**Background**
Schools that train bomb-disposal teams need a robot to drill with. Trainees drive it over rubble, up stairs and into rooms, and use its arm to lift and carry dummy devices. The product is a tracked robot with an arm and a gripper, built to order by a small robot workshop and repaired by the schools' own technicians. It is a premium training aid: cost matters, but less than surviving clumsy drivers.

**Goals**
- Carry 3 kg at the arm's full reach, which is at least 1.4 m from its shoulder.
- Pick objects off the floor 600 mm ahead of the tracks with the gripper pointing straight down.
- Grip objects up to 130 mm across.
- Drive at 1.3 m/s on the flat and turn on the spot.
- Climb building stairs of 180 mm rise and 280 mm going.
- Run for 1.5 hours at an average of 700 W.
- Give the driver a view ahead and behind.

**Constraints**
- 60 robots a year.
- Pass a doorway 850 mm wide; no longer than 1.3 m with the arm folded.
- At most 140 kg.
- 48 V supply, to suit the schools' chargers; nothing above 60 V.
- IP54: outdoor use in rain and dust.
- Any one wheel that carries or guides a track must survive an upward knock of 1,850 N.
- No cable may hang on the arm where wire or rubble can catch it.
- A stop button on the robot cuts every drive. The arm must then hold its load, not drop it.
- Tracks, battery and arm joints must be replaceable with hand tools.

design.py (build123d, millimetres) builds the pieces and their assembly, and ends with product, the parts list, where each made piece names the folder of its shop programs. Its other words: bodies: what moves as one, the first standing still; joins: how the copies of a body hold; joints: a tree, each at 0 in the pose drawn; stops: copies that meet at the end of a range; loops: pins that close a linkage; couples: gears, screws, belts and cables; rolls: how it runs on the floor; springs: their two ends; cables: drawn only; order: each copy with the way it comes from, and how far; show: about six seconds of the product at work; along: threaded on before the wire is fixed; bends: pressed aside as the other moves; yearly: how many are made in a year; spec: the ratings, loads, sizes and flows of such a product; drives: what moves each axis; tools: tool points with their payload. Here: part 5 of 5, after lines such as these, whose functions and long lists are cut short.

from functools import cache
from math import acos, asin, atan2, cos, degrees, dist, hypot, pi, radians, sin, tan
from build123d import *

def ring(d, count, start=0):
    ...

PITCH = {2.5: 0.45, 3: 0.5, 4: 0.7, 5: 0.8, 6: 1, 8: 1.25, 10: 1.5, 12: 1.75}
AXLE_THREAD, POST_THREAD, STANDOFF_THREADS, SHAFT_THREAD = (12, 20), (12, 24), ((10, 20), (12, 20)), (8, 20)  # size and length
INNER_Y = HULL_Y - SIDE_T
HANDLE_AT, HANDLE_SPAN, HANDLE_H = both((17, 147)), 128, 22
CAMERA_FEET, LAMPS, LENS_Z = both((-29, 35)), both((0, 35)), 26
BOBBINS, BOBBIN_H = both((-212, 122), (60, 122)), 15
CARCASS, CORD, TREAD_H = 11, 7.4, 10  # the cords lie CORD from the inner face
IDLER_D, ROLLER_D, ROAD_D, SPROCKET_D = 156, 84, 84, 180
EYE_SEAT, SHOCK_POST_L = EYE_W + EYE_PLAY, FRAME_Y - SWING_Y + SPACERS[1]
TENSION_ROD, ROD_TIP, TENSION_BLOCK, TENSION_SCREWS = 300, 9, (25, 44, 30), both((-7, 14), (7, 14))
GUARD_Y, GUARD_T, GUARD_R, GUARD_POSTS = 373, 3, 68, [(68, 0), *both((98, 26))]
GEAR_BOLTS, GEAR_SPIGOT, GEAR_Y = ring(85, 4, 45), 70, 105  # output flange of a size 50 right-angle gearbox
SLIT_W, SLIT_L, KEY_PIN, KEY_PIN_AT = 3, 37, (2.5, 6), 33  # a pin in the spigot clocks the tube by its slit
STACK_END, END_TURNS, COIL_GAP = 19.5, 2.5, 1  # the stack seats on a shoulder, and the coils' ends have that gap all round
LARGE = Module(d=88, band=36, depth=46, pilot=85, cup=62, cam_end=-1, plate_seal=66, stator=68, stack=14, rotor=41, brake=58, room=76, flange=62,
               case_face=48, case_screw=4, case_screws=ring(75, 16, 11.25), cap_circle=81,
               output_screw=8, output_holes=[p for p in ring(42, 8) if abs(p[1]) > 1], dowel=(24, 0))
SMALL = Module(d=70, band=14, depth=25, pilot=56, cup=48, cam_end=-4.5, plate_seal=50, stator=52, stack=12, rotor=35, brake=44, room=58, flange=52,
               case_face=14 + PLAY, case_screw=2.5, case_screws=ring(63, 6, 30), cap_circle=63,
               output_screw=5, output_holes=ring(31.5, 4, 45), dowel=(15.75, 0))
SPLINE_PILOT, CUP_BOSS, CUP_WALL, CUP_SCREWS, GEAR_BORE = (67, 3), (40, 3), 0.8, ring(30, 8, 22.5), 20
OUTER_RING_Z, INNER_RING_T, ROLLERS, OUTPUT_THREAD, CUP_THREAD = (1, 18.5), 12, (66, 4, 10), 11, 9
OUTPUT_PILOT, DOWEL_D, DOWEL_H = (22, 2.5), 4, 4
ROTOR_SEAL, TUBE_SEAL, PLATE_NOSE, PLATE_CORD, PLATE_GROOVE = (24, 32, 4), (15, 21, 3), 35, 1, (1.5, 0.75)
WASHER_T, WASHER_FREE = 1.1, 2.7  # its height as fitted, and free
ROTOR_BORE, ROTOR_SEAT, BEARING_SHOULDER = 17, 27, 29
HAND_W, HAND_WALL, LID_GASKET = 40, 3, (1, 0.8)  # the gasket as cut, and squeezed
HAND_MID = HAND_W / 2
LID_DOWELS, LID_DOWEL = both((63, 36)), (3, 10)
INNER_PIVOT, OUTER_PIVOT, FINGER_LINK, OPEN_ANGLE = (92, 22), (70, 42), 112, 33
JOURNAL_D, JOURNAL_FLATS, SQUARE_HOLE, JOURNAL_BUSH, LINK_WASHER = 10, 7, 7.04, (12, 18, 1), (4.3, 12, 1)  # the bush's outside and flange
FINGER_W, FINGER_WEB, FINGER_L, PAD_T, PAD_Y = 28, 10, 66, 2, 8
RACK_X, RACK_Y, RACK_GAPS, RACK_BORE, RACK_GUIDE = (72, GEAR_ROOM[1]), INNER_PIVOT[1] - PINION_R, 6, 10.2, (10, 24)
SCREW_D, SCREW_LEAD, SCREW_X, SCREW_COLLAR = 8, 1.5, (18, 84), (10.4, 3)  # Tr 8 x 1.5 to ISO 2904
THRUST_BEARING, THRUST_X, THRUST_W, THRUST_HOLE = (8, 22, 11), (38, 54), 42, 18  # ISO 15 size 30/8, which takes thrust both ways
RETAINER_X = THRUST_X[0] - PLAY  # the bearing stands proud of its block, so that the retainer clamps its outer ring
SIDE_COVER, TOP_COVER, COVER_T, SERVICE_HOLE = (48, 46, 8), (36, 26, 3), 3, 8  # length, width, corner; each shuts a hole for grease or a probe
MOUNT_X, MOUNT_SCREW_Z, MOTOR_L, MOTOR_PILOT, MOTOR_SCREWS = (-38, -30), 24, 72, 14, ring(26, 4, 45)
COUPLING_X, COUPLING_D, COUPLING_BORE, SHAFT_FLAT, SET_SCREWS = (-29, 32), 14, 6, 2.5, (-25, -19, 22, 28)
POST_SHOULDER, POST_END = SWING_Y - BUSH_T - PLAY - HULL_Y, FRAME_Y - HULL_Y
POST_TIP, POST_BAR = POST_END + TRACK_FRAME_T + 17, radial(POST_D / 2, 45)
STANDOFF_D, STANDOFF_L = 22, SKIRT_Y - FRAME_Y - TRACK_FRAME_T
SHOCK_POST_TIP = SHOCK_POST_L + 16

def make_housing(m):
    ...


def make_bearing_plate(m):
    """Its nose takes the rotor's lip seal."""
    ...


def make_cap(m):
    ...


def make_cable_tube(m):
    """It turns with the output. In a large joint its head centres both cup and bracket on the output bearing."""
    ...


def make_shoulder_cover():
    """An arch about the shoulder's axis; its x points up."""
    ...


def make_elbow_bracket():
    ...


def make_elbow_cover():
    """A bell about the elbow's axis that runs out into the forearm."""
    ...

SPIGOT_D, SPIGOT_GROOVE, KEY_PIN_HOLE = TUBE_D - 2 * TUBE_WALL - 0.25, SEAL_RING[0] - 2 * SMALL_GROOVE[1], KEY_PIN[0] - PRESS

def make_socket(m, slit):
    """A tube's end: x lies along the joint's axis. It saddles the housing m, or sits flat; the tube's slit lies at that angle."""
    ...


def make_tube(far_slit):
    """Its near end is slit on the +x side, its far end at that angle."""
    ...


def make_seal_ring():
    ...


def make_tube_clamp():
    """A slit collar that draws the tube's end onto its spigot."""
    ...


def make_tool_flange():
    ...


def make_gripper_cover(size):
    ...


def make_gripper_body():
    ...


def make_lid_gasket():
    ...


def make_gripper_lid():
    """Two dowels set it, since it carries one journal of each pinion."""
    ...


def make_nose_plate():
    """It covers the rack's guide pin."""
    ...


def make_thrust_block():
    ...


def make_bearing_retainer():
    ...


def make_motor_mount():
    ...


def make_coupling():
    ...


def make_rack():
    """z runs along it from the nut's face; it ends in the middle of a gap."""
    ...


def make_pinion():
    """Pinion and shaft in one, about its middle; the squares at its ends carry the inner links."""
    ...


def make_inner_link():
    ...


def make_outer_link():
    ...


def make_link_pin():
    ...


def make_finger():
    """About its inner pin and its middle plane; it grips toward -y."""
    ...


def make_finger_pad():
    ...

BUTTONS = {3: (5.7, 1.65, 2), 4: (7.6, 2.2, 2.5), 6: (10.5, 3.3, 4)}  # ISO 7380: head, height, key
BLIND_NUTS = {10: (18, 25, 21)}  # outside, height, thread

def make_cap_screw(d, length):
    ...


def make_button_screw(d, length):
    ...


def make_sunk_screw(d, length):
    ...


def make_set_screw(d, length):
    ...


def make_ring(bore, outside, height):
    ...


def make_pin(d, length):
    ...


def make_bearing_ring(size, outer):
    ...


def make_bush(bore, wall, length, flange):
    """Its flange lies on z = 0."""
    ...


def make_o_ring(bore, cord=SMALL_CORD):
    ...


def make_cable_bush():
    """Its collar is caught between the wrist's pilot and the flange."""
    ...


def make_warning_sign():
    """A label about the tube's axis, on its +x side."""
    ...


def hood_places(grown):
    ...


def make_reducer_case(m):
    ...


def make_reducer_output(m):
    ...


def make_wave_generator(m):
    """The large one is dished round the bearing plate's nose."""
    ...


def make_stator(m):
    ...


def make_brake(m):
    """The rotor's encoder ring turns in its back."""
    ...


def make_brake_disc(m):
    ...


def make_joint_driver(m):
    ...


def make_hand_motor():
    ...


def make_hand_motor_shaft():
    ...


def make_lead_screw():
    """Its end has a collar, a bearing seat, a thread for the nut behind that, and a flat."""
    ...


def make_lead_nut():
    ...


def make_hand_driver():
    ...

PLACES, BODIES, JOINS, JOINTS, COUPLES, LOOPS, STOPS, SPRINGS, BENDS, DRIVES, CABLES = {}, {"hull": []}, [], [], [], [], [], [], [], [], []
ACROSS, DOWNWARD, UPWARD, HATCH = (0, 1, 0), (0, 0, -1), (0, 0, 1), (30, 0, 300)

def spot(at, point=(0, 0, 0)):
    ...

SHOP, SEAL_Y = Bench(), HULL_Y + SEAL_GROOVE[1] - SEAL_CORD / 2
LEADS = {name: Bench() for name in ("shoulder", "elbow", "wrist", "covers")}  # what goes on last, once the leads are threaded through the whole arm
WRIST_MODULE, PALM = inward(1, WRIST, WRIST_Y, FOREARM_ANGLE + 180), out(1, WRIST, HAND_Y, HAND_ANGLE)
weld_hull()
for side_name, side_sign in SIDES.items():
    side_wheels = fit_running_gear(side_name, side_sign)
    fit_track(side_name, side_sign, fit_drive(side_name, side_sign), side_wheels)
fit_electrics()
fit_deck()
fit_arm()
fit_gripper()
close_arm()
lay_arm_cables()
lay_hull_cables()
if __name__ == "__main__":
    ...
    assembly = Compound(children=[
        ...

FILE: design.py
        *[at * make_pin(*KEY_PIN) for at in PLACES["Key pin"]],  # Key pin
        *[at * make_o_ring(SPIGOT_GROOVE) for at in PLACES["Spigot O-ring"]],  # Spigot O-ring
        *[at * make_cap_screw(5, 20) for at in PLACES["Cap screw M5x20"]],  # Cap screw M5x20
        *[at * make_shoulder_cover() for at in PLACES["Shoulder cover"]],  # Shoulder cover
        *[at * make_cap_screw(4, 30) for at in PLACES["Cap screw M4x30"]],  # Cap screw M4x30
        *[at * make_tube(180) for at in PLACES["Upper tube"]],  # Upper tube
        *[at * make_seal_ring() for at in PLACES["Seal ring"]],  # Seal ring
        *[at * make_tube_clamp() for at in PLACES["Tube clamp"]],  # Tube clamp
        *[at * make_cap_screw(4, 20) for at in PLACES["Cap screw M4x20"]],  # Cap screw M4x20
        *[at * make_elbow_bracket() for at in PLACES["Elbow bracket"]],  # Elbow bracket
        *[at * make_socket(None, 0) for at in PLACES["Elbow socket"]],  # Elbow socket
        *[at * make_elbow_cover() for at in PLACES["Elbow cover"]],  # Elbow cover
        *[at * make_cap_screw(4, 45) for at in PLACES["Cap screw M4x45"]],  # Cap screw M4x45
        *[at * make_tube(0) for at in PLACES["Forearm tube"]],  # Forearm tube
        *[at * make_warning_sign() for at in PLACES["Warning sign"]],  # Warning sign
        *[at * make_housing(SMALL) for at in PLACES["Wrist housing"]],  # Wrist housing
        *[at * make_stator(SMALL) for at in PLACES["Wrist stator"]],  # Wrist stator
        *[at * make_ring(ROTOR_SEAT + 0.04, SMALL.rotor, STACK_END - SMALL.stack_z[0]) for at in PLACES["Wrist rotor"]],  # Wrist rotor
        *[at * make_brake(SMALL) for at in PLACES["Wrist brake"]],  # Wrist brake
        *[at * make_brake_disc(SMALL) for at in PLACES["Wrist brake disc"]],  # Wrist brake disc
        *[at * make_bearing_plate(SMALL) for at in PLACES["Wrist bearing plate"]],  # Wrist bearing plate
        *[at * make_o_ring(SMALL.plate_seal, PLATE_CORD) for at in PLACES["Wrist plate O-ring"]],  # Wrist plate O-ring
        *[at * make_cable_tube(SMALL) for at in PLACES["Wrist cable tube"]],  # Wrist cable tube
        *[at * make_reducer_case(SMALL) for at in PLACES["Wrist reducer case"]],  # Wrist reducer case
        *[at * make_reducer_output(SMALL) for at in PLACES["Wrist reducer output"]],  # Wrist reducer output
        *[at * make_wave_generator(SMALL) for at in PLACES["Wrist wave generator"]],  # Wrist wave generator
        *[at * make_joint_driver(SMALL) for at in PLACES["Wrist driver"]],  # Wrist driver
        *[at * make_cap_screw(2.5, 16) for at in PLACES["Cap screw M2.5x16"]],  # Cap screw M2.5x16
        *[at * make_cap(SMALL) for at in PLACES["Wrist cap"]],  # Wrist cap
        *[at * make_o_ring(SMALL.room - 2.4) for at in PLACES["Wrist O-ring"]],  # Wrist O-ring
        *[at * make_socket(SMALL, 0) for at in PLACES["Wrist socket"]],  # Wrist socket
        *[at * make_tool_flange() for at in PLACES["Tool flange"]],  # Tool flange
        *[at * make_cable_bush() for at in PLACES["Cable bush"]],  # Cable bush
        *[at * make_pin(DOWEL_D, 8) for at in PLACES["Dowel 4x8"]],  # Dowel 4x8
        *[at * make_gripper_body() for at in PLACES["Gripper body"]],  # Gripper body
        *[at * make_pin(*LID_DOWEL) for at in PLACES["Dowel 3x10"]],  # Dowel 3x10
        *[at * make_pin(*RACK_GUIDE) for at in PLACES["Dowel 10x24"]],  # Dowel 10x24
        *[at * make_bush(JOURNAL_D, (JOURNAL_BUSH[0] - JOURNAL_D) / 2, HAND_WALL, JOURNAL_BUSH[1:]) for at in PLACES["Journal bush"]],  # Journal bush
        *[at * make_hand_driver() for at in PLACES["Gripper driver"]],  # Gripper driver
        *[at * make_cap_screw(2.5, 12) for at in PLACES["Cap screw M2.5x12"]],  # Cap screw M2.5x12
        *[at * make_motor_mount() for at in PLACES["Motor mount"]],  # Motor mount
        *[at * make_hand_motor() for at in PLACES["Gripper motor"]],  # Gripper motor
        *[at * make_hand_motor_shaft() for at in PLACES["Gripper motor shaft"]],  # Gripper motor shaft
        *[at * make_cap_screw(3, 12) for at in PLACES["Cap screw M3x12"]],  # Cap screw M3x12
        *[at * make_coupling() for at in PLACES["Coupling"]],  # Coupling
        *[at * make_sunk_screw(3, 8) for at in PLACES["Sunk screw M3x8"]],  # Sunk screw M3x8
        *[at * make_rack() for at in PLACES["Rack"]],  # Rack
        *[at * make_thrust_block() for at in PLACES["Thrust block"]],  # Thrust block
        *[at * make_lead_screw() for at in PLACES["Lead screw"]],  # Lead screw
        *[at * make_lead_nut() for at in PLACES["Lead screw nut"]],  # Lead screw nut
        *[at * make_cap_screw(3, 10) for at in PLACES["Cap screw M3x10"]],  # Cap screw M3x10
        *[at * make_bearing_ring(THRUST_BEARING, False) for at in PLACES["Bearing 30-8 inner ring"]],  # Bearing 30-8 inner ring
        *[at * make_bearing_ring(THRUST_BEARING, True) for at in PLACES["Bearing 30-8 outer ring"]],  # Bearing 30-8 outer ring
        *[at * make_set_screw(4, 4) for at in PLACES["Set screw M4x4"]],  # Set screw M4x4
        *[at * make_bearing_retainer() for at in PLACES["Bearing retainer"]],  # Bearing retainer
        *[at * make_nose_plate() for at in PLACES["Nose plate"]],  # Nose plate
        *[at * make_gripper_cover(SIDE_COVER) for at in PLACES["Gripper side cover"]],  # Gripper side cover
        *[at * make_gripper_cover(TOP_COVER) for at in PLACES["Gripper top cover"]],  # Gripper top cover
        *[at * make_button_screw(3, 10) for at in PLACES["Button screw M3x10"]],  # Button screw M3x10
        *[at * make_pinion() for at in PLACES["Pinion"]],  # Pinion
        *[at * make_gripper_lid() for at in PLACES["Gripper lid"]],  # Gripper lid
        *[at * make_lid_gasket() for at in PLACES["Lid gasket"]],  # Lid gasket
        *[at * make_sunk_screw(3, 10) for at in PLACES["Sunk screw M3x10"]],  # Sunk screw M3x10
        *[at * make_link_pin() for at in PLACES["Link pin"]],  # Link pin
        *[at * make_finger() for at in PLACES["Finger"]],  # Finger
        *[at * make_finger_pad() for at in PLACES["Finger pad"]],  # Finger pad
        *[at * make_sunk_screw(3, 6) for at in PLACES["Sunk screw M3x6"]],  # Sunk screw M3x6
        *[at * make_inner_link() for at in PLACES["Inner link"]],  # Inner link
        *[at * make_ring(*LINK_WASHER) for at in PLACES["Link washer"]],  # Link washer
        *[at * make_button_screw(4, 8) for at in PLACES["Button screw M4x8"]],  # Button screw M4x8
        *[at * make_outer_link() for at in PLACES["Outer link"]],  # Outer link
    ])


# ================================================================ the product
MILD, PLATE, SHAFT, TOUGH, STAINLESS = "mild steel S235", "structural steel S355", "steel C45", "alloy steel 42CrMo4", "stainless steel 303"
ALLOY, STRONG, SHEET, RUBBER = "aluminium 6061-T6", "aluminium 7075-T6", "aluminium 5052-H32", "rubber EPDM"
FOAM = "foam"  # closed-cell EPDM, self-adhesive
POWDER, BLACK, PLASTIC, ZINC = "#1b1b1d paint", "#202022 anodised aluminium", "#1c1c1e plastic", "zinc steel"
JOINT_REDUCER = "strain wave gear component set size 25, 160:1, high-torque cup, 85 mm circular spline, solid wave generator, 87 N m rated, 229 N m peak"
OUTPUT_BEARING = "sealed crossed-roller bearing for a size 25 cup gear, 20 x 85 x 18.5, with a dowel"
WRIST_REDUCER = "strain wave reducer size 17, 100:1, with sealed crossed-roller output bearing"
JOINT_MOTOR, WRIST_MOTOR = "frameless motor 68 x 14, 48 V 200 W, 1.05 N m", "frameless motor 52 x 12, 48 V 50 W, 0.22 N m"
GEARMOTOR = "servo gearmotor 48 V 800 W 3000 rpm with brake, encoder and 20:1 right-angle hollow-shaft gearbox"
HAND_MOTOR = "geared DC motor 32 mm, 48 V 20 W, 125 rpm, 1.1 N m, with encoder"
LEAD_SCREW = "lead screw Tr 8 x 1.5 with machined end and flanged bronze nut"
JOINT_BRAKE, WRIST_BRAKE = [f"spring-applied friction brake {size}, 48 V, {torque} N m" for size, torque in (("58 x 12", 0.9), ("44 x 12", 0.25))]
SHOCK = "coil-over shock absorber 160 mm, 25 mm stroke, 73 N/mm, 0.5 mm preload, with a 90 Shore A bump stop, 1.5 kN at 7 mm"
JOCKEY = "idler sprocket 08B-1, 11 teeth, on a sealed ball bearing 6001-2RS"
CAMERA_UNIT, AERIAL = "driving camera with two LED lamps and a plug-in lead, 12 V 7 W", "folding aerial 2.4 GHz"
PACK_UNIT = "lithium battery pack 48 V 30 Ah, 120 A peak, with carrying grip, keyed plug, protection board, thermistor and 10 A charging fuse"
STOP = "emergency stop button 22 mm with panel seal, latching, normally closed, 10 A"
SCREWS = {"Cap screw": "ISO4762", "Button screw": "ISO7380", "Sunk screw": "ISO10642", "Hex bolt": "ISO4017", "Set screw": "ISO4026"}


def made(name, material, finish, **more):
    return {"folder": name.lower().replace(" ", "_"), "material": material, "finish": finish, **more}


def bought(what, finish, **more):
    return {"bought": what, "finish": finish, **more}


def thread(d, z0, z1, at=(0, 0), male=False, pitch=None):
    return {"male": male, "d": d, "pitch": pitch or PITCH[d], "from": [*at, z0], "to": [*at, z1]}


def screws():
    for name in PLACES:
        kind, _, size = name.rpartition(" ")
        if kind in SCREWS:
            yield name, bought(f"{SCREWS[kind]} {size}", "blackened steel" if kind == "Sunk screw" and size != "M8x25" else ZINC)


PAYLOAD, KNOCK, ROLL = 3, 1850, 400
ROLL_TURN = degrees(ROLL / (SPROCKET_D / 2 + CORD))

product = {
    "name": "Tracked bomb-disposal robot",
    "yearly": 60,
    "pieces": {
        "Hull side": made("Hull side", PLATE, POWDER),
        "Hull floor": made("Hull floor", MILD, POWDER),
        "Rear panel": made("Rear panel", MILD, POWDER),
        "Front panel": made("Front panel", MILD, POWDER),
        "Battery cradle": made("Battery cradle", MILD, POWDER),
        "Deck frame": made("Deck frame", PLATE, POWDER),
        "Ledge": made("Ledge", MILD, POWDER),
        "Track frame": made("Track frame", ALLOY, BLACK),
        "Wheel axle": made("Wheel axle", SHAFT, ZINC),
        "Axle sleeve": made("Axle sleeve", ALLOY, BLACK),
        "Slide block": made("Slide block", MILD, ZINC),
        "Slide sleeve": made("Slide sleeve", STRONG, BLACK),
        "Push sleeve": made("Push sleeve", STRONG, BLACK),
        "Tension block": made("Tension block", ALLOY, BLACK),
        "Recoil spring": made("Recoil spring", "spring steel", ZINC),
        "Plunger": made("Plunger", STAINLESS, "stainless steel"),
        "Idler": made("Idler", "PA6", PLASTIC),
        "Roller": made("Roller", "PA6", PLASTIC),
        "Swing arm": made("Swing arm", ALLOY, BLACK),
        "Wheel pin": made("Wheel pin", SHAFT, ZINC),
        "Road wheel": made("Road wheel", "PA6", PLASTIC),
        "Post": made("Post", STRONG, BLACK, threads=[thread(12, POST_END + 4.15, POST_TIP, male=True), thread(12, 0, POST_THREAD[1])]),
        "Standoff": made("Standoff", ALLOY, BLACK, threads=[thread(12, 0, 20), thread(10, STANDOFF_L - 20, STANDOFF_L)]),
        "Shock post": made("Shock post", STRONG, BLACK, threads=[thread(10, SHOCK_POST_L + 3, SHOCK_POST_TIP, male=True), thread(12, 0, POST_THREAD[1])]),
        "Long shock spacer": made("Long shock spacer", STRONG, "anodised aluminium"),
        "Short shock spacer": made("Short shock spacer", STRONG, "anodised aluminium"),
        "Fixed sleeve": made("Fixed sleeve", STRONG, BLACK),
        "Drive shaft": made("Drive shaft", SHAFT, ZINC),
        "Inner arm plate": made("Inner arm plate", ALLOY, "anodised aluminium"),
        "Bearing housing": made("Bearing housing", ALLOY, BLACK),
        "Pivot tube": made("Pivot tube", ALLOY, BLACK),
        "Tie bar": made("Tie bar", ALLOY, "anodised aluminium"),
        "Sprocket shaft": made("Sprocket shaft", SHAFT, ZINC),
        "Sprocket hub": made("Sprocket hub", STRONG, BLACK),
        "Sprocket guide": made("Sprocket guide", "PA6", PLASTIC),
        "Sprocket disc": made("Sprocket disc", ALLOY, BLACK),
        "Outer arm plate": made("Outer arm plate", ALLOY, "anodised aluminium"),
        "Jockey bush": made("Jockey bush", STAINLESS, "stainless steel"),
        "End washer": made("End washer", MILD, ZINC),
        "Side plate": made("Side plate", SHEET, POWDER),
        "Chain guard": made("Chain guard", SHEET, POWDER),
        "Battery mat": made("Battery mat", FOAM, "black rubber"),
        "Battery strap": made("Battery strap", MILD, ZINC),
        "Tray": made("Tray", SHEET, "aluminium"),
        "Control board": made("Control board", "FR4", "green plastic"),
        "Deck gasket": made("Deck gasket", FOAM, "black rubber"),
        "Deck": made("Deck", SHEET, POWDER),
        "Deck bearer": made("Deck bearer", SHEET, POWDER),
        "Camera hood": made("Camera hood", SHEET, POWDER),
        "Deck rail": made("Deck rail", ALLOY, BLACK),
        "Arm plate": made("Arm plate", ALLOY, BLACK),
        "Base housing": made("Base housing", ALLOY, BLACK),
        "Rotor shaft": made("Rotor shaft", TOUGH, "steel"),
        "Joint bearing plate": made("Joint bearing plate", ALLOY, "aluminium"),
        "Gear band": made("Gear band", ALLOY, BLACK),
        "Cable tube": made("Cable tube", STAINLESS, "stainless steel"),
        "Pedestal": made("Pedestal", ALLOY, BLACK),
        "Shoulder bracket": made("Shoulder bracket", STRONG, BLACK),
        "Joint housing": made("Joint housing", ALLOY, BLACK),
        "Joint cap": made("Joint cap", ALLOY, BLACK),
        "Joint socket": made("Joint socket", ALLOY, BLACK),
        "Shoulder cover": made("Shoulder cover", "PA12", PLASTIC),
        "Upper tube": made("Upper tube", ALLOY, BLACK),
        "Seal ring": made("Seal ring", ALLOY, "anodised aluminium"),
        "Tube clamp": made("Tube clamp", STRONG, BLACK),
        "Elbow bracket": made("Elbow bracket", ALLOY, BLACK),
        "Elbow socket": made("Elbow socket", ALLOY, BLACK),
        "Elbow cover": made("Elbow cover", "PA12", PLASTIC),
        "Forearm tube": made("Forearm tube", ALLOY, BLACK),
        "Wrist housing": made("Wrist housing", ALLOY, BLACK),
        "Wrist bearing plate": made("Wrist bearing plate", ALLOY, "aluminium"),
        "Wrist cable tube": made("Wrist cable tube", STAINLESS, "stainless steel"),
        "Wrist cap": made("Wrist cap", ALLOY, BLACK),
        "Wrist socket": made("Wrist socket", ALLOY, BLACK),
        "Tool flange": made("Tool flange", ALLOY, BLACK),
        "Gripper body": made("Gripper body", ALLOY, BLACK),
        "Motor mount": made("Motor mount", ALLOY, "aluminium"),
        "Coupling": made("Coupling", STRONG, "aluminium"),
        "Rack": made("Rack", TOUGH, "steel"),
        "Thrust block": made("Thrust block", ALLOY, "aluminium"),
        "Bearing retainer": made("Bearing retainer", STRONG, "aluminium"),
        "Nose plate": made("Nose plate", ALLOY, BLACK),
        "Gripper side cover": made("Gripper side cover", ALLOY, BLACK),
        "Gripper top cover": made("Gripper top cover", ALLOY, BLACK),
        "Pinion": made("Pinion", TOUGH, "steel"),
        "Gripper lid": made("Gripper lid", ALLOY, BLACK),
        "Lid gasket": made("Lid gasket", RUBBER, "black rubber"),
        "Link pin": made("Link pin", STAINLESS, "stainless steel"),
        "Finger": made("Finger", ALLOY, BLACK),
        "Finger pad": made("Finger pad", RUBBER, "black rubber"),
        "Inner link": made("Inner link", STRONG, BLACK),
        "Outer link": made("Outer link", STRONG, BLACK),
        "Weld nut M10": bought("closed-end weld nut M10", "steel", material=MILD, threads=[thread(10, 0, BLIND_NUTS[10][2])]),
        "Cradle stud": bought("STUD M6x16", ZINC),
        "Tension rod": bought(f"ROD M10x{TENSION_ROD}", ZINC),
        "Nut M10": bought("ISO4032 M10", ZINC),
        "Spring seat washer": bought("thick washer M10, DIN 7349", ZINC),
        "Jockey washer": bought("thick washer M8, DIN 7349", ZINC),
        "Bearing 3202 inner ring": bought("double-row ball bearing 3202-2RS, 15 x 35 x 15.9", "steel"),
        "Bearing 3202 outer ring": bought("double-row ball bearing 3202-2RS, 15 x 35 x 15.9", "steel"),
        "Wheel circlip": bought("DIN 472 circlip 35 x 1.5", "blackened steel", material="spring steel", flexible=True),
        "Tolerance ring": bought("tolerance ring AN 35 x 10, a clip of waved strip 0.4 thick", "stainless steel", material="stainless spring steel 301", grams=4, flexible=True),
        "Axle washer": bought("ISO7089 M12", ZINC),
        "Lock nut M12": bought("ISO7040 M12", ZINC),
        "Arm bush": bought("flanged PTFE-lined bush 25 x 28 x 11.5, ISO 3547", "bronze", material="phosphor bronze"),
        "Shock body": bought(SHOCK, "aluminium", grams=110),
        "Shock rod": bought(SHOCK, "chrome", grams=70),
        "Shock spring": bought(SHOCK, "black paint", material="spring steel"),
        "Shock bump stop": bought(SHOCK, "black rubber", material="rubber NBR"),
        "Washer M10": bought("ISO7089 M10", ZINC),
        "Washer M8": bought("ISO7089 M8", ZINC),
        "Lock nut M10": bought("ISO7040 M10", ZINC),
        "Lock nut M8": bought("ISO7040 M8", ZINC),
        "Post O-ring": bought("ORING 24x2", "black rubber"),
        "Gearmotor case": bought(GEARMOTOR, "#3c4046 paint", grams=5600, threads=[thread(8, INNER_Y, INNER_Y - 16, p) for p in GEAR_BOLTS]),
        "Gearmotor output": bought(GEARMOTOR, "steel", grams=1000),
        "Bearing 6005 inner ring": bought("BEARING 6005", "steel"),
        "Bearing 6005 outer ring": bought("BEARING 6005", "steel"),
        "Shaft circlip": bought("DIN 471 circlip 25 x 1.2", "blackened steel", material="spring steel", flexible=True),
        "Lip seal": bought("shaft seal 25 x 47 x 7, DIN 3760, NBR", "black rubber", material="rubber NBR", grams=14),
        "Long key": bought("DIN 6885 key A 8 x 7 x 45", "steel"),
        "Sleeve O-ring": bought("ORING 96x2", "black rubber"),
        "Seal washer M8": bought("bonded seal washer M8, steel and NBR", ZINC),
        "Pivot bush": bought("flanged PTFE-lined bush 55 x 60 x 22, ISO 3547", "bronze", material="phosphor bronze"),
        "Sleeve circlip": bought("DIN 471 circlip 55 x 2", "blackened steel", material="spring steel", flexible=True),
        "Short key": bought("DIN 6885 key B 8 x 7 x 18", "steel"),
        "Chain wheel": bought("chain wheel 08B-1, 28 teeth, keyed bore 25", "blackened steel"),
        "Jockey sprocket": bought(JOCKEY, "blackened steel"),
        "Jockey inner ring": bought(JOCKEY, "steel"),
        "Chain": bought("roller chain 08B-1, 60 links", "blackened steel", grams=530),
        "Track": bought("rubber track 150 x 68 x 36 with aramid cords", "#2b2b2b rubber", material="rubber NR", grams=7200),
        "Guard pillar": bought("hexagon spacer stud M6 x 30, male-female", ZINC, threads=[thread(6, 0, -8, male=True), thread(6, 30, 18)]),
        "Battery": bought(PACK_UNIT, "#1f4e9c plastic", grams=9800),
        "Battery plug": bought(PACK_UNIT, "grey plastic", grams=30),
        "Lock nut M6": bought("ISO7040 M6", ZINC),
        "Battery meter": bought("panel battery meter 12 to 60 V, clip-in, sealed", "#b9c7b2 plastic", material="ABS", grams=20),
        "Main switch": bought("lit rocker switch 60 V DC 10 A, three terminals, 48 V lamp, clip-in, sealed", "#d8342b plastic", material="PA6", grams=14),
        "Charge socket": bought("two-pin charging socket M12 with cap and panel seal, 60 V 10 A", PLASTIC, grams=14, threads=[thread(12, 0, -14, male=True, pitch=1.5)]),
        "Thin nut M12": bought("ISO4035 M12x1.5", ZINC),
        "Cable gland": bought("GLAND M12", "stainless steel"),
        "Stop button": bought(STOP, "#d8342b plastic", grams=60, threads=[thread(22, 0, -14, male=True, pitch=1)]),
        "Stop button nut": bought("lock nut M22 x 1", PLASTIC, grams=3, threads=[thread(22, 0, 5, pitch=1)]),
        "Aerial socket": bought("coaxial panel socket M8 with O-ring", "brass", grams=6, threads=[thread(8, 0, -9, male=True), thread(6, 2, 9, male=True, pitch=0.75)]),
        "Thin nut M8": bought("ISO4035 M8", ZINC),
        "Board pillar": bought("STANDOFF M3x12", ZINC),
        "Track driver": bought("brushless servo driver 48 V 25 A, 50 A peak, with brake output, encoder input and CAN", "aluminium", grams=330),
        "Bus block": bought("two-pole distribution block 100 A with fuses of 40, 40 and 10 A, 58 V", "grey plastic", grams=90),
        "Contactor": bought("DC contactor 48 V 100 A with precharge, 12 V coil", PLASTIC, grams=190),
        "Fuse holder": bought("fuse holder with a 60 A and a 3 A fuse, 58 V", "#c0281e plastic", grams=45),
        "Converter": bought("DC-DC converter 48 V to 12 V 5 A", "aluminium", grams=110),
        "Radio": bought("radio link with two video inputs and a serial port, 12 V 6 W", "#3c4046 paint", grams=95),
        "Rubber mount": bought("rubber bobbin mount 15 x 15, M4 male-female", "black rubber", grams=7, threads=[thread(4, 0, -8, male=True), thread(4, BOBBIN_H, BOBBIN_H - 8)]),
        "Seal washer G1/4": bought("bonded seal washer G1/4, steel and NBR", ZINC),
        "Camera grommet": bought("rubber sleeve grommet 7 x 5", "black rubber", material=RUBBER),
        "Handle": bought("bow handle 128 mm, M4", "blackened steel", grams=60, threads=[thread(4, 0, 9, p) for p in ring(HANDLE_SPAN, 2)]),
        "Camera": bought(CAMERA_UNIT, PLASTIC, grams=150,
                     threads=[thread(4, 0, 9, p) for p in CAMERA_FEET] + [{"male": False, "d": 3, "pitch": PITCH[3], "from": spot(at), "to": spot(at, (0, 0, -7))} for at in hood_places(0)]),
        "Lamp": bought(CAMERA_UNIT, "white plastic", grams=8),
        "Camera plug": bought(CAMERA_UNIT, PLASTIC, grams=5),
        "Camera cap": bought(CAMERA_UNIT, "stainless steel", grams=4),
        "Seal washer M4": bought("bonded seal washer M4, steel and NBR", ZINC),
        "Deck dowel": bought("slotted hollow dowel 13 x 8 for an M10 screw", "blackened steel", material="spring steel"),
        "Grommet": bought("rubber sleeve grommet 16 x 23", "black rubber", material=RUBBER),
        "Arm hub": bought("brake chopper and CAN hub 48 V 10 A", "aluminium", grams=110),
        "Aerial base": bought(AERIAL, PLASTIC, grams=6, threads=[thread(6, 2, 11, pitch=0.75)]),
        "Aerial whip": bought(AERIAL, PLASTIC, grams=9),
        "Wave washer": bought(f"nested wave spring washer 28 x 31.6 for a 32 mm bearing, 3 turns of 0.3 strip, 4 waves, {WASHER_FREE} free, 135 N at {WASHER_T}",
                              "blackened steel", material="spring steel", flexible=True),
        "Joint stator": bought(JOINT_MOTOR, "copper", grams=215),
        "Joint rotor": bought(JOINT_MOTOR, "steel", grams=55),
        "Bearing 6705 inner ring": bought("ball bearing 6705-ZZ, 25 x 32 x 4", "steel"),
        "Bearing 6705 outer ring": bought("ball bearing 6705-ZZ, 25 x 32 x 4", "steel"),
        "Bearing 6702 inner ring": bought("ball bearing 6702-ZZ, 15 x 21 x 4", "steel"),
        "Bearing 6702 outer ring": bought("ball bearing 6702-ZZ, 15 x 21 x 4", "steel"),
        "Joint brake": bought(JOINT_BRAKE, "blackened steel", grams=130),
        "Joint brake disc": bought(JOINT_BRAKE, "steel", grams=20),
        "Rotor encoder ring": bought("encoder magnet ring 25 x 32", "dark grey plastic", grams=3),
        "Output bearing outer ring": bought(OUTPUT_BEARING, "steel", grams=300),
        "Output bearing inner ring": bought(OUTPUT_BEARING, "steel", grams=240, threads=[thread(LARGE.output_screw, 0, OUTPUT_THREAD, p) for p in LARGE.output_holes]
                                            + [thread(6, INNER_RING_T, INNER_RING_T - CUP_THREAD, p) for p in CUP_SCREWS]),
        "Joint circular spline": bought(JOINT_REDUCER, "steel", grams=210),
        "Joint flexspline": bought(JOINT_REDUCER, "steel", grams=65),
        "Joint wave generator": bought(JOINT_REDUCER, "steel", grams=145),
        "Low screw M8x14": bought("low-head socket screw M8 x 14, DIN 7984", ZINC, threads=[thread(8, 0, -14, male=True)]),
        "Rotor lip seal": bought("shaft seal 24 x 32 x 4, NBR", "black rubber", material="rubber NBR", grams=3),
        "Tube lip seal": bought("shaft seal 15 x 21 x 3, NBR", "black rubber", material="rubber NBR", grams=1),
        "Joint plate O-ring": bought("ORING 66x1", "black rubber"),
        "Wrist plate O-ring": bought("ORING 50x1", "black rubber"),
        "Output encoder ring": bought("encoder magnet ring 15 x 20.4", "dark grey plastic", grams=1),
        "Joint driver": bought("ring servo driver 48 V 10 A with two encoder heads, brake output and CAN", "green plastic", grams=28),
        "Bus plug": bought("keyed latching plug, two 10 A poles and two signal poles", "white plastic", material="PA6", grams=1),
        "Base O-ring": bought("ORING 85x2", "black rubber"),
        "Pedestal O-ring": bought("O-ring 215 x 2", "black rubber", material="rubber NBR"),
        "Joint O-ring": bought("ORING 73.6x1.5", "black rubber"),
        "Key pin": bought("ISO2338 2.5x6", "steel"),
        "Spigot O-ring": bought("ORING 46x1.5", "black rubber"),
        "Cable seal": bought("split rubber cable seal for a 13 mm hole and three wires", "black rubber", material=RUBBER),
        "Warning sign": bought("self-adhesive polyester label 300 x 76, printed: Keep further from the gripper than its load is long", "yellow plastic", grams=9),
        "Dowel 6x16": bought("ISO2338 6x16", "steel"),
        "Wrist stator": bought(WRIST_MOTOR, "copper", grams=75),
        "Wrist rotor": bought(WRIST_MOTOR, "steel", grams=25),
        "Wrist brake": bought(WRIST_BRAKE, "blackened steel", grams=55),
        "Wrist brake disc": bought(WRIST_BRAKE, "steel", grams=13),
        "Wrist reducer case": bought(WRIST_REDUCER, "blackened steel", grams=220),
        "Wrist reducer output": bought(WRIST_REDUCER, "steel", grams=150, threads=[thread(SMALL.output_screw, 0, OUTPUT_THREAD, p) for p in SMALL.output_holes]),
        "Wrist wave generator": bought(WRIST_REDUCER, "steel", grams=50),
        "Wrist driver": bought("ring servo driver 48 V 4 A with two encoder heads, brake output and CAN", "green plastic", grams=18),
        "Wrist O-ring": bought("ORING 55.6x1.5", "black rubber"),
        "Cable bush": bought("flanged nylon cable bush 13 x 15 x 9", PLASTIC, material="PA6"),
        "Dowel 4x8": bought("ISO2338 4x8", "steel"),
        "Dowel 3x10": bought("ISO2338 3x10", "steel"),
        "Dowel 10x24": bought("ISO2338 10x24", "steel"),
        "Journal bush": bought("flanged PTFE-lined bush 10 x 12 x 4, ISO 3547", "bronze", material="phosphor bronze"),
        "Link washer": bought("wide washer M4, ISO 7093", ZINC),
        "Gripper driver": bought("servo driver 48 V 2 A with current limit and CAN", "green plastic", grams=12),
        "Gripper motor": bought(HAND_MOTOR, "steel", grams=205, threads=[thread(3, 0, -6, p) for p in MOTOR_SCREWS]),
        "Gripper motor shaft": bought(HAND_MOTOR, "steel", grams=10),
        "Lead screw": bought(LEAD_SCREW, "stainless steel", threads=[thread(SCREW_D, COUPLING_X[1] + 0.5, RETAINER_X, male=True)]),
        "Lead screw nut": bought(LEAD_SCREW, "bronze", material="phosphor bronze"),
        "Bearing 30-8 inner ring": bought("double-row angular-contact ball bearing 30/8-2RS, 8 x 22 x 11", "steel"),
        "Bearing 30-8 outer ring": bought("double-row angular-contact ball bearing 30/8-2RS, 8 x 22 x 11", "steel"),
        **dict(screws()),
    },
    "bodies": BODIES,
    "joins": JOINS,
    "joints": JOINTS,
    "stops": STOPS,
    "loops": LOOPS,
    "couples": COUPLES,
    "springs": SPRINGS,
    "bends": BENDS,
    "drives": DRIVES,
    "tools": [{"on": "Gripper body-1", "at": spot(PALM, (INNER_PIVOT[0] + FINGER_LINK + FINGER_L / 2, 0, HAND_MID)), "payload_kg": PAYLOAD}],
    "rolls": {"along": [1, 0, 0], "wheels": []},
    # 48 V, 60 A: battery, main fuse, contactor and bus block on 10 mm2. From the block's 40 A fuses, a 4 mm2 pair to each track
    #   driver (25 A, 50 A peak), which feeds its motor by one cable and its brake and encoder by another. From its 10 A fuse, a
    #   1.5 mm2 pair to the arm hub. The hub's 1 mm2 pair and CAN pair run from driver to driver through every hollow shaft, where
    #   they twist; each ring driver feeds its motor and brake and reads both encoder rings; the gripper's driver ends the bus.
    # 12 V, 5 A: a 3 A fuse in the main fuse's holder, main switch, converter. The meter hangs on the converter's input. Its output
    #   feeds the control board, and through that the radio with both cameras, the lamps and the contactor's coil.
    #   The main switch's lamp returns from its third terminal to the meter's minus.
    # The stop button lies in series with that coil: pressed, it cuts all drives, and every brake closes and slips its axis to rest.
    # The charging pair has a 10 A fuse in the pack. Nothing is above 60 V, so no metal needs an earth.
    "cables": CABLES,
    "order": SHOP.steps,
    "show": [
        {"move": {"roll": ROLL, "right drive": ROLL_TURN, "left drive": ROLL_TURN, "shoulder": 50, "elbow": -30}, "seconds": 1.5},
        {"move": {"yaw": 35, "shoulder": 70, "elbow": -190, "wrist": -10}, "seconds": 1.5},
        {"move": {"yaw": 0, "shoulder": -8, "elbow": -206, "wrist": -30}, "seconds": 1.3},
        {"move": {"grip": -32}, "seconds": 0.7},
        {"move": {"yaw": -60, "shoulder": 65, "elbow": -250, "wrist": 20}, "seconds": 1.3},
        {"move": {"roll": 0, "right drive": 0, "left drive": 0}, "seconds": 1},
    ],
    "spec": {"grams": 111000, "size": [None, 2 * (GUARD_Y + GUARD_T + BUTTONS[6][1]), None], "volts": 48, "watts": 700, "ip": 54, "run_hours": 1.5,
             "loads": [{"on": "Finger-2", "newtons": 9.81 * PAYLOAD, "way": DOWNWARD}, *[{"on": wheel, "newtons": KNOCK, "way": UPWARD} for wheel in ("Road wheel-2", "Idler-3")]]},
}
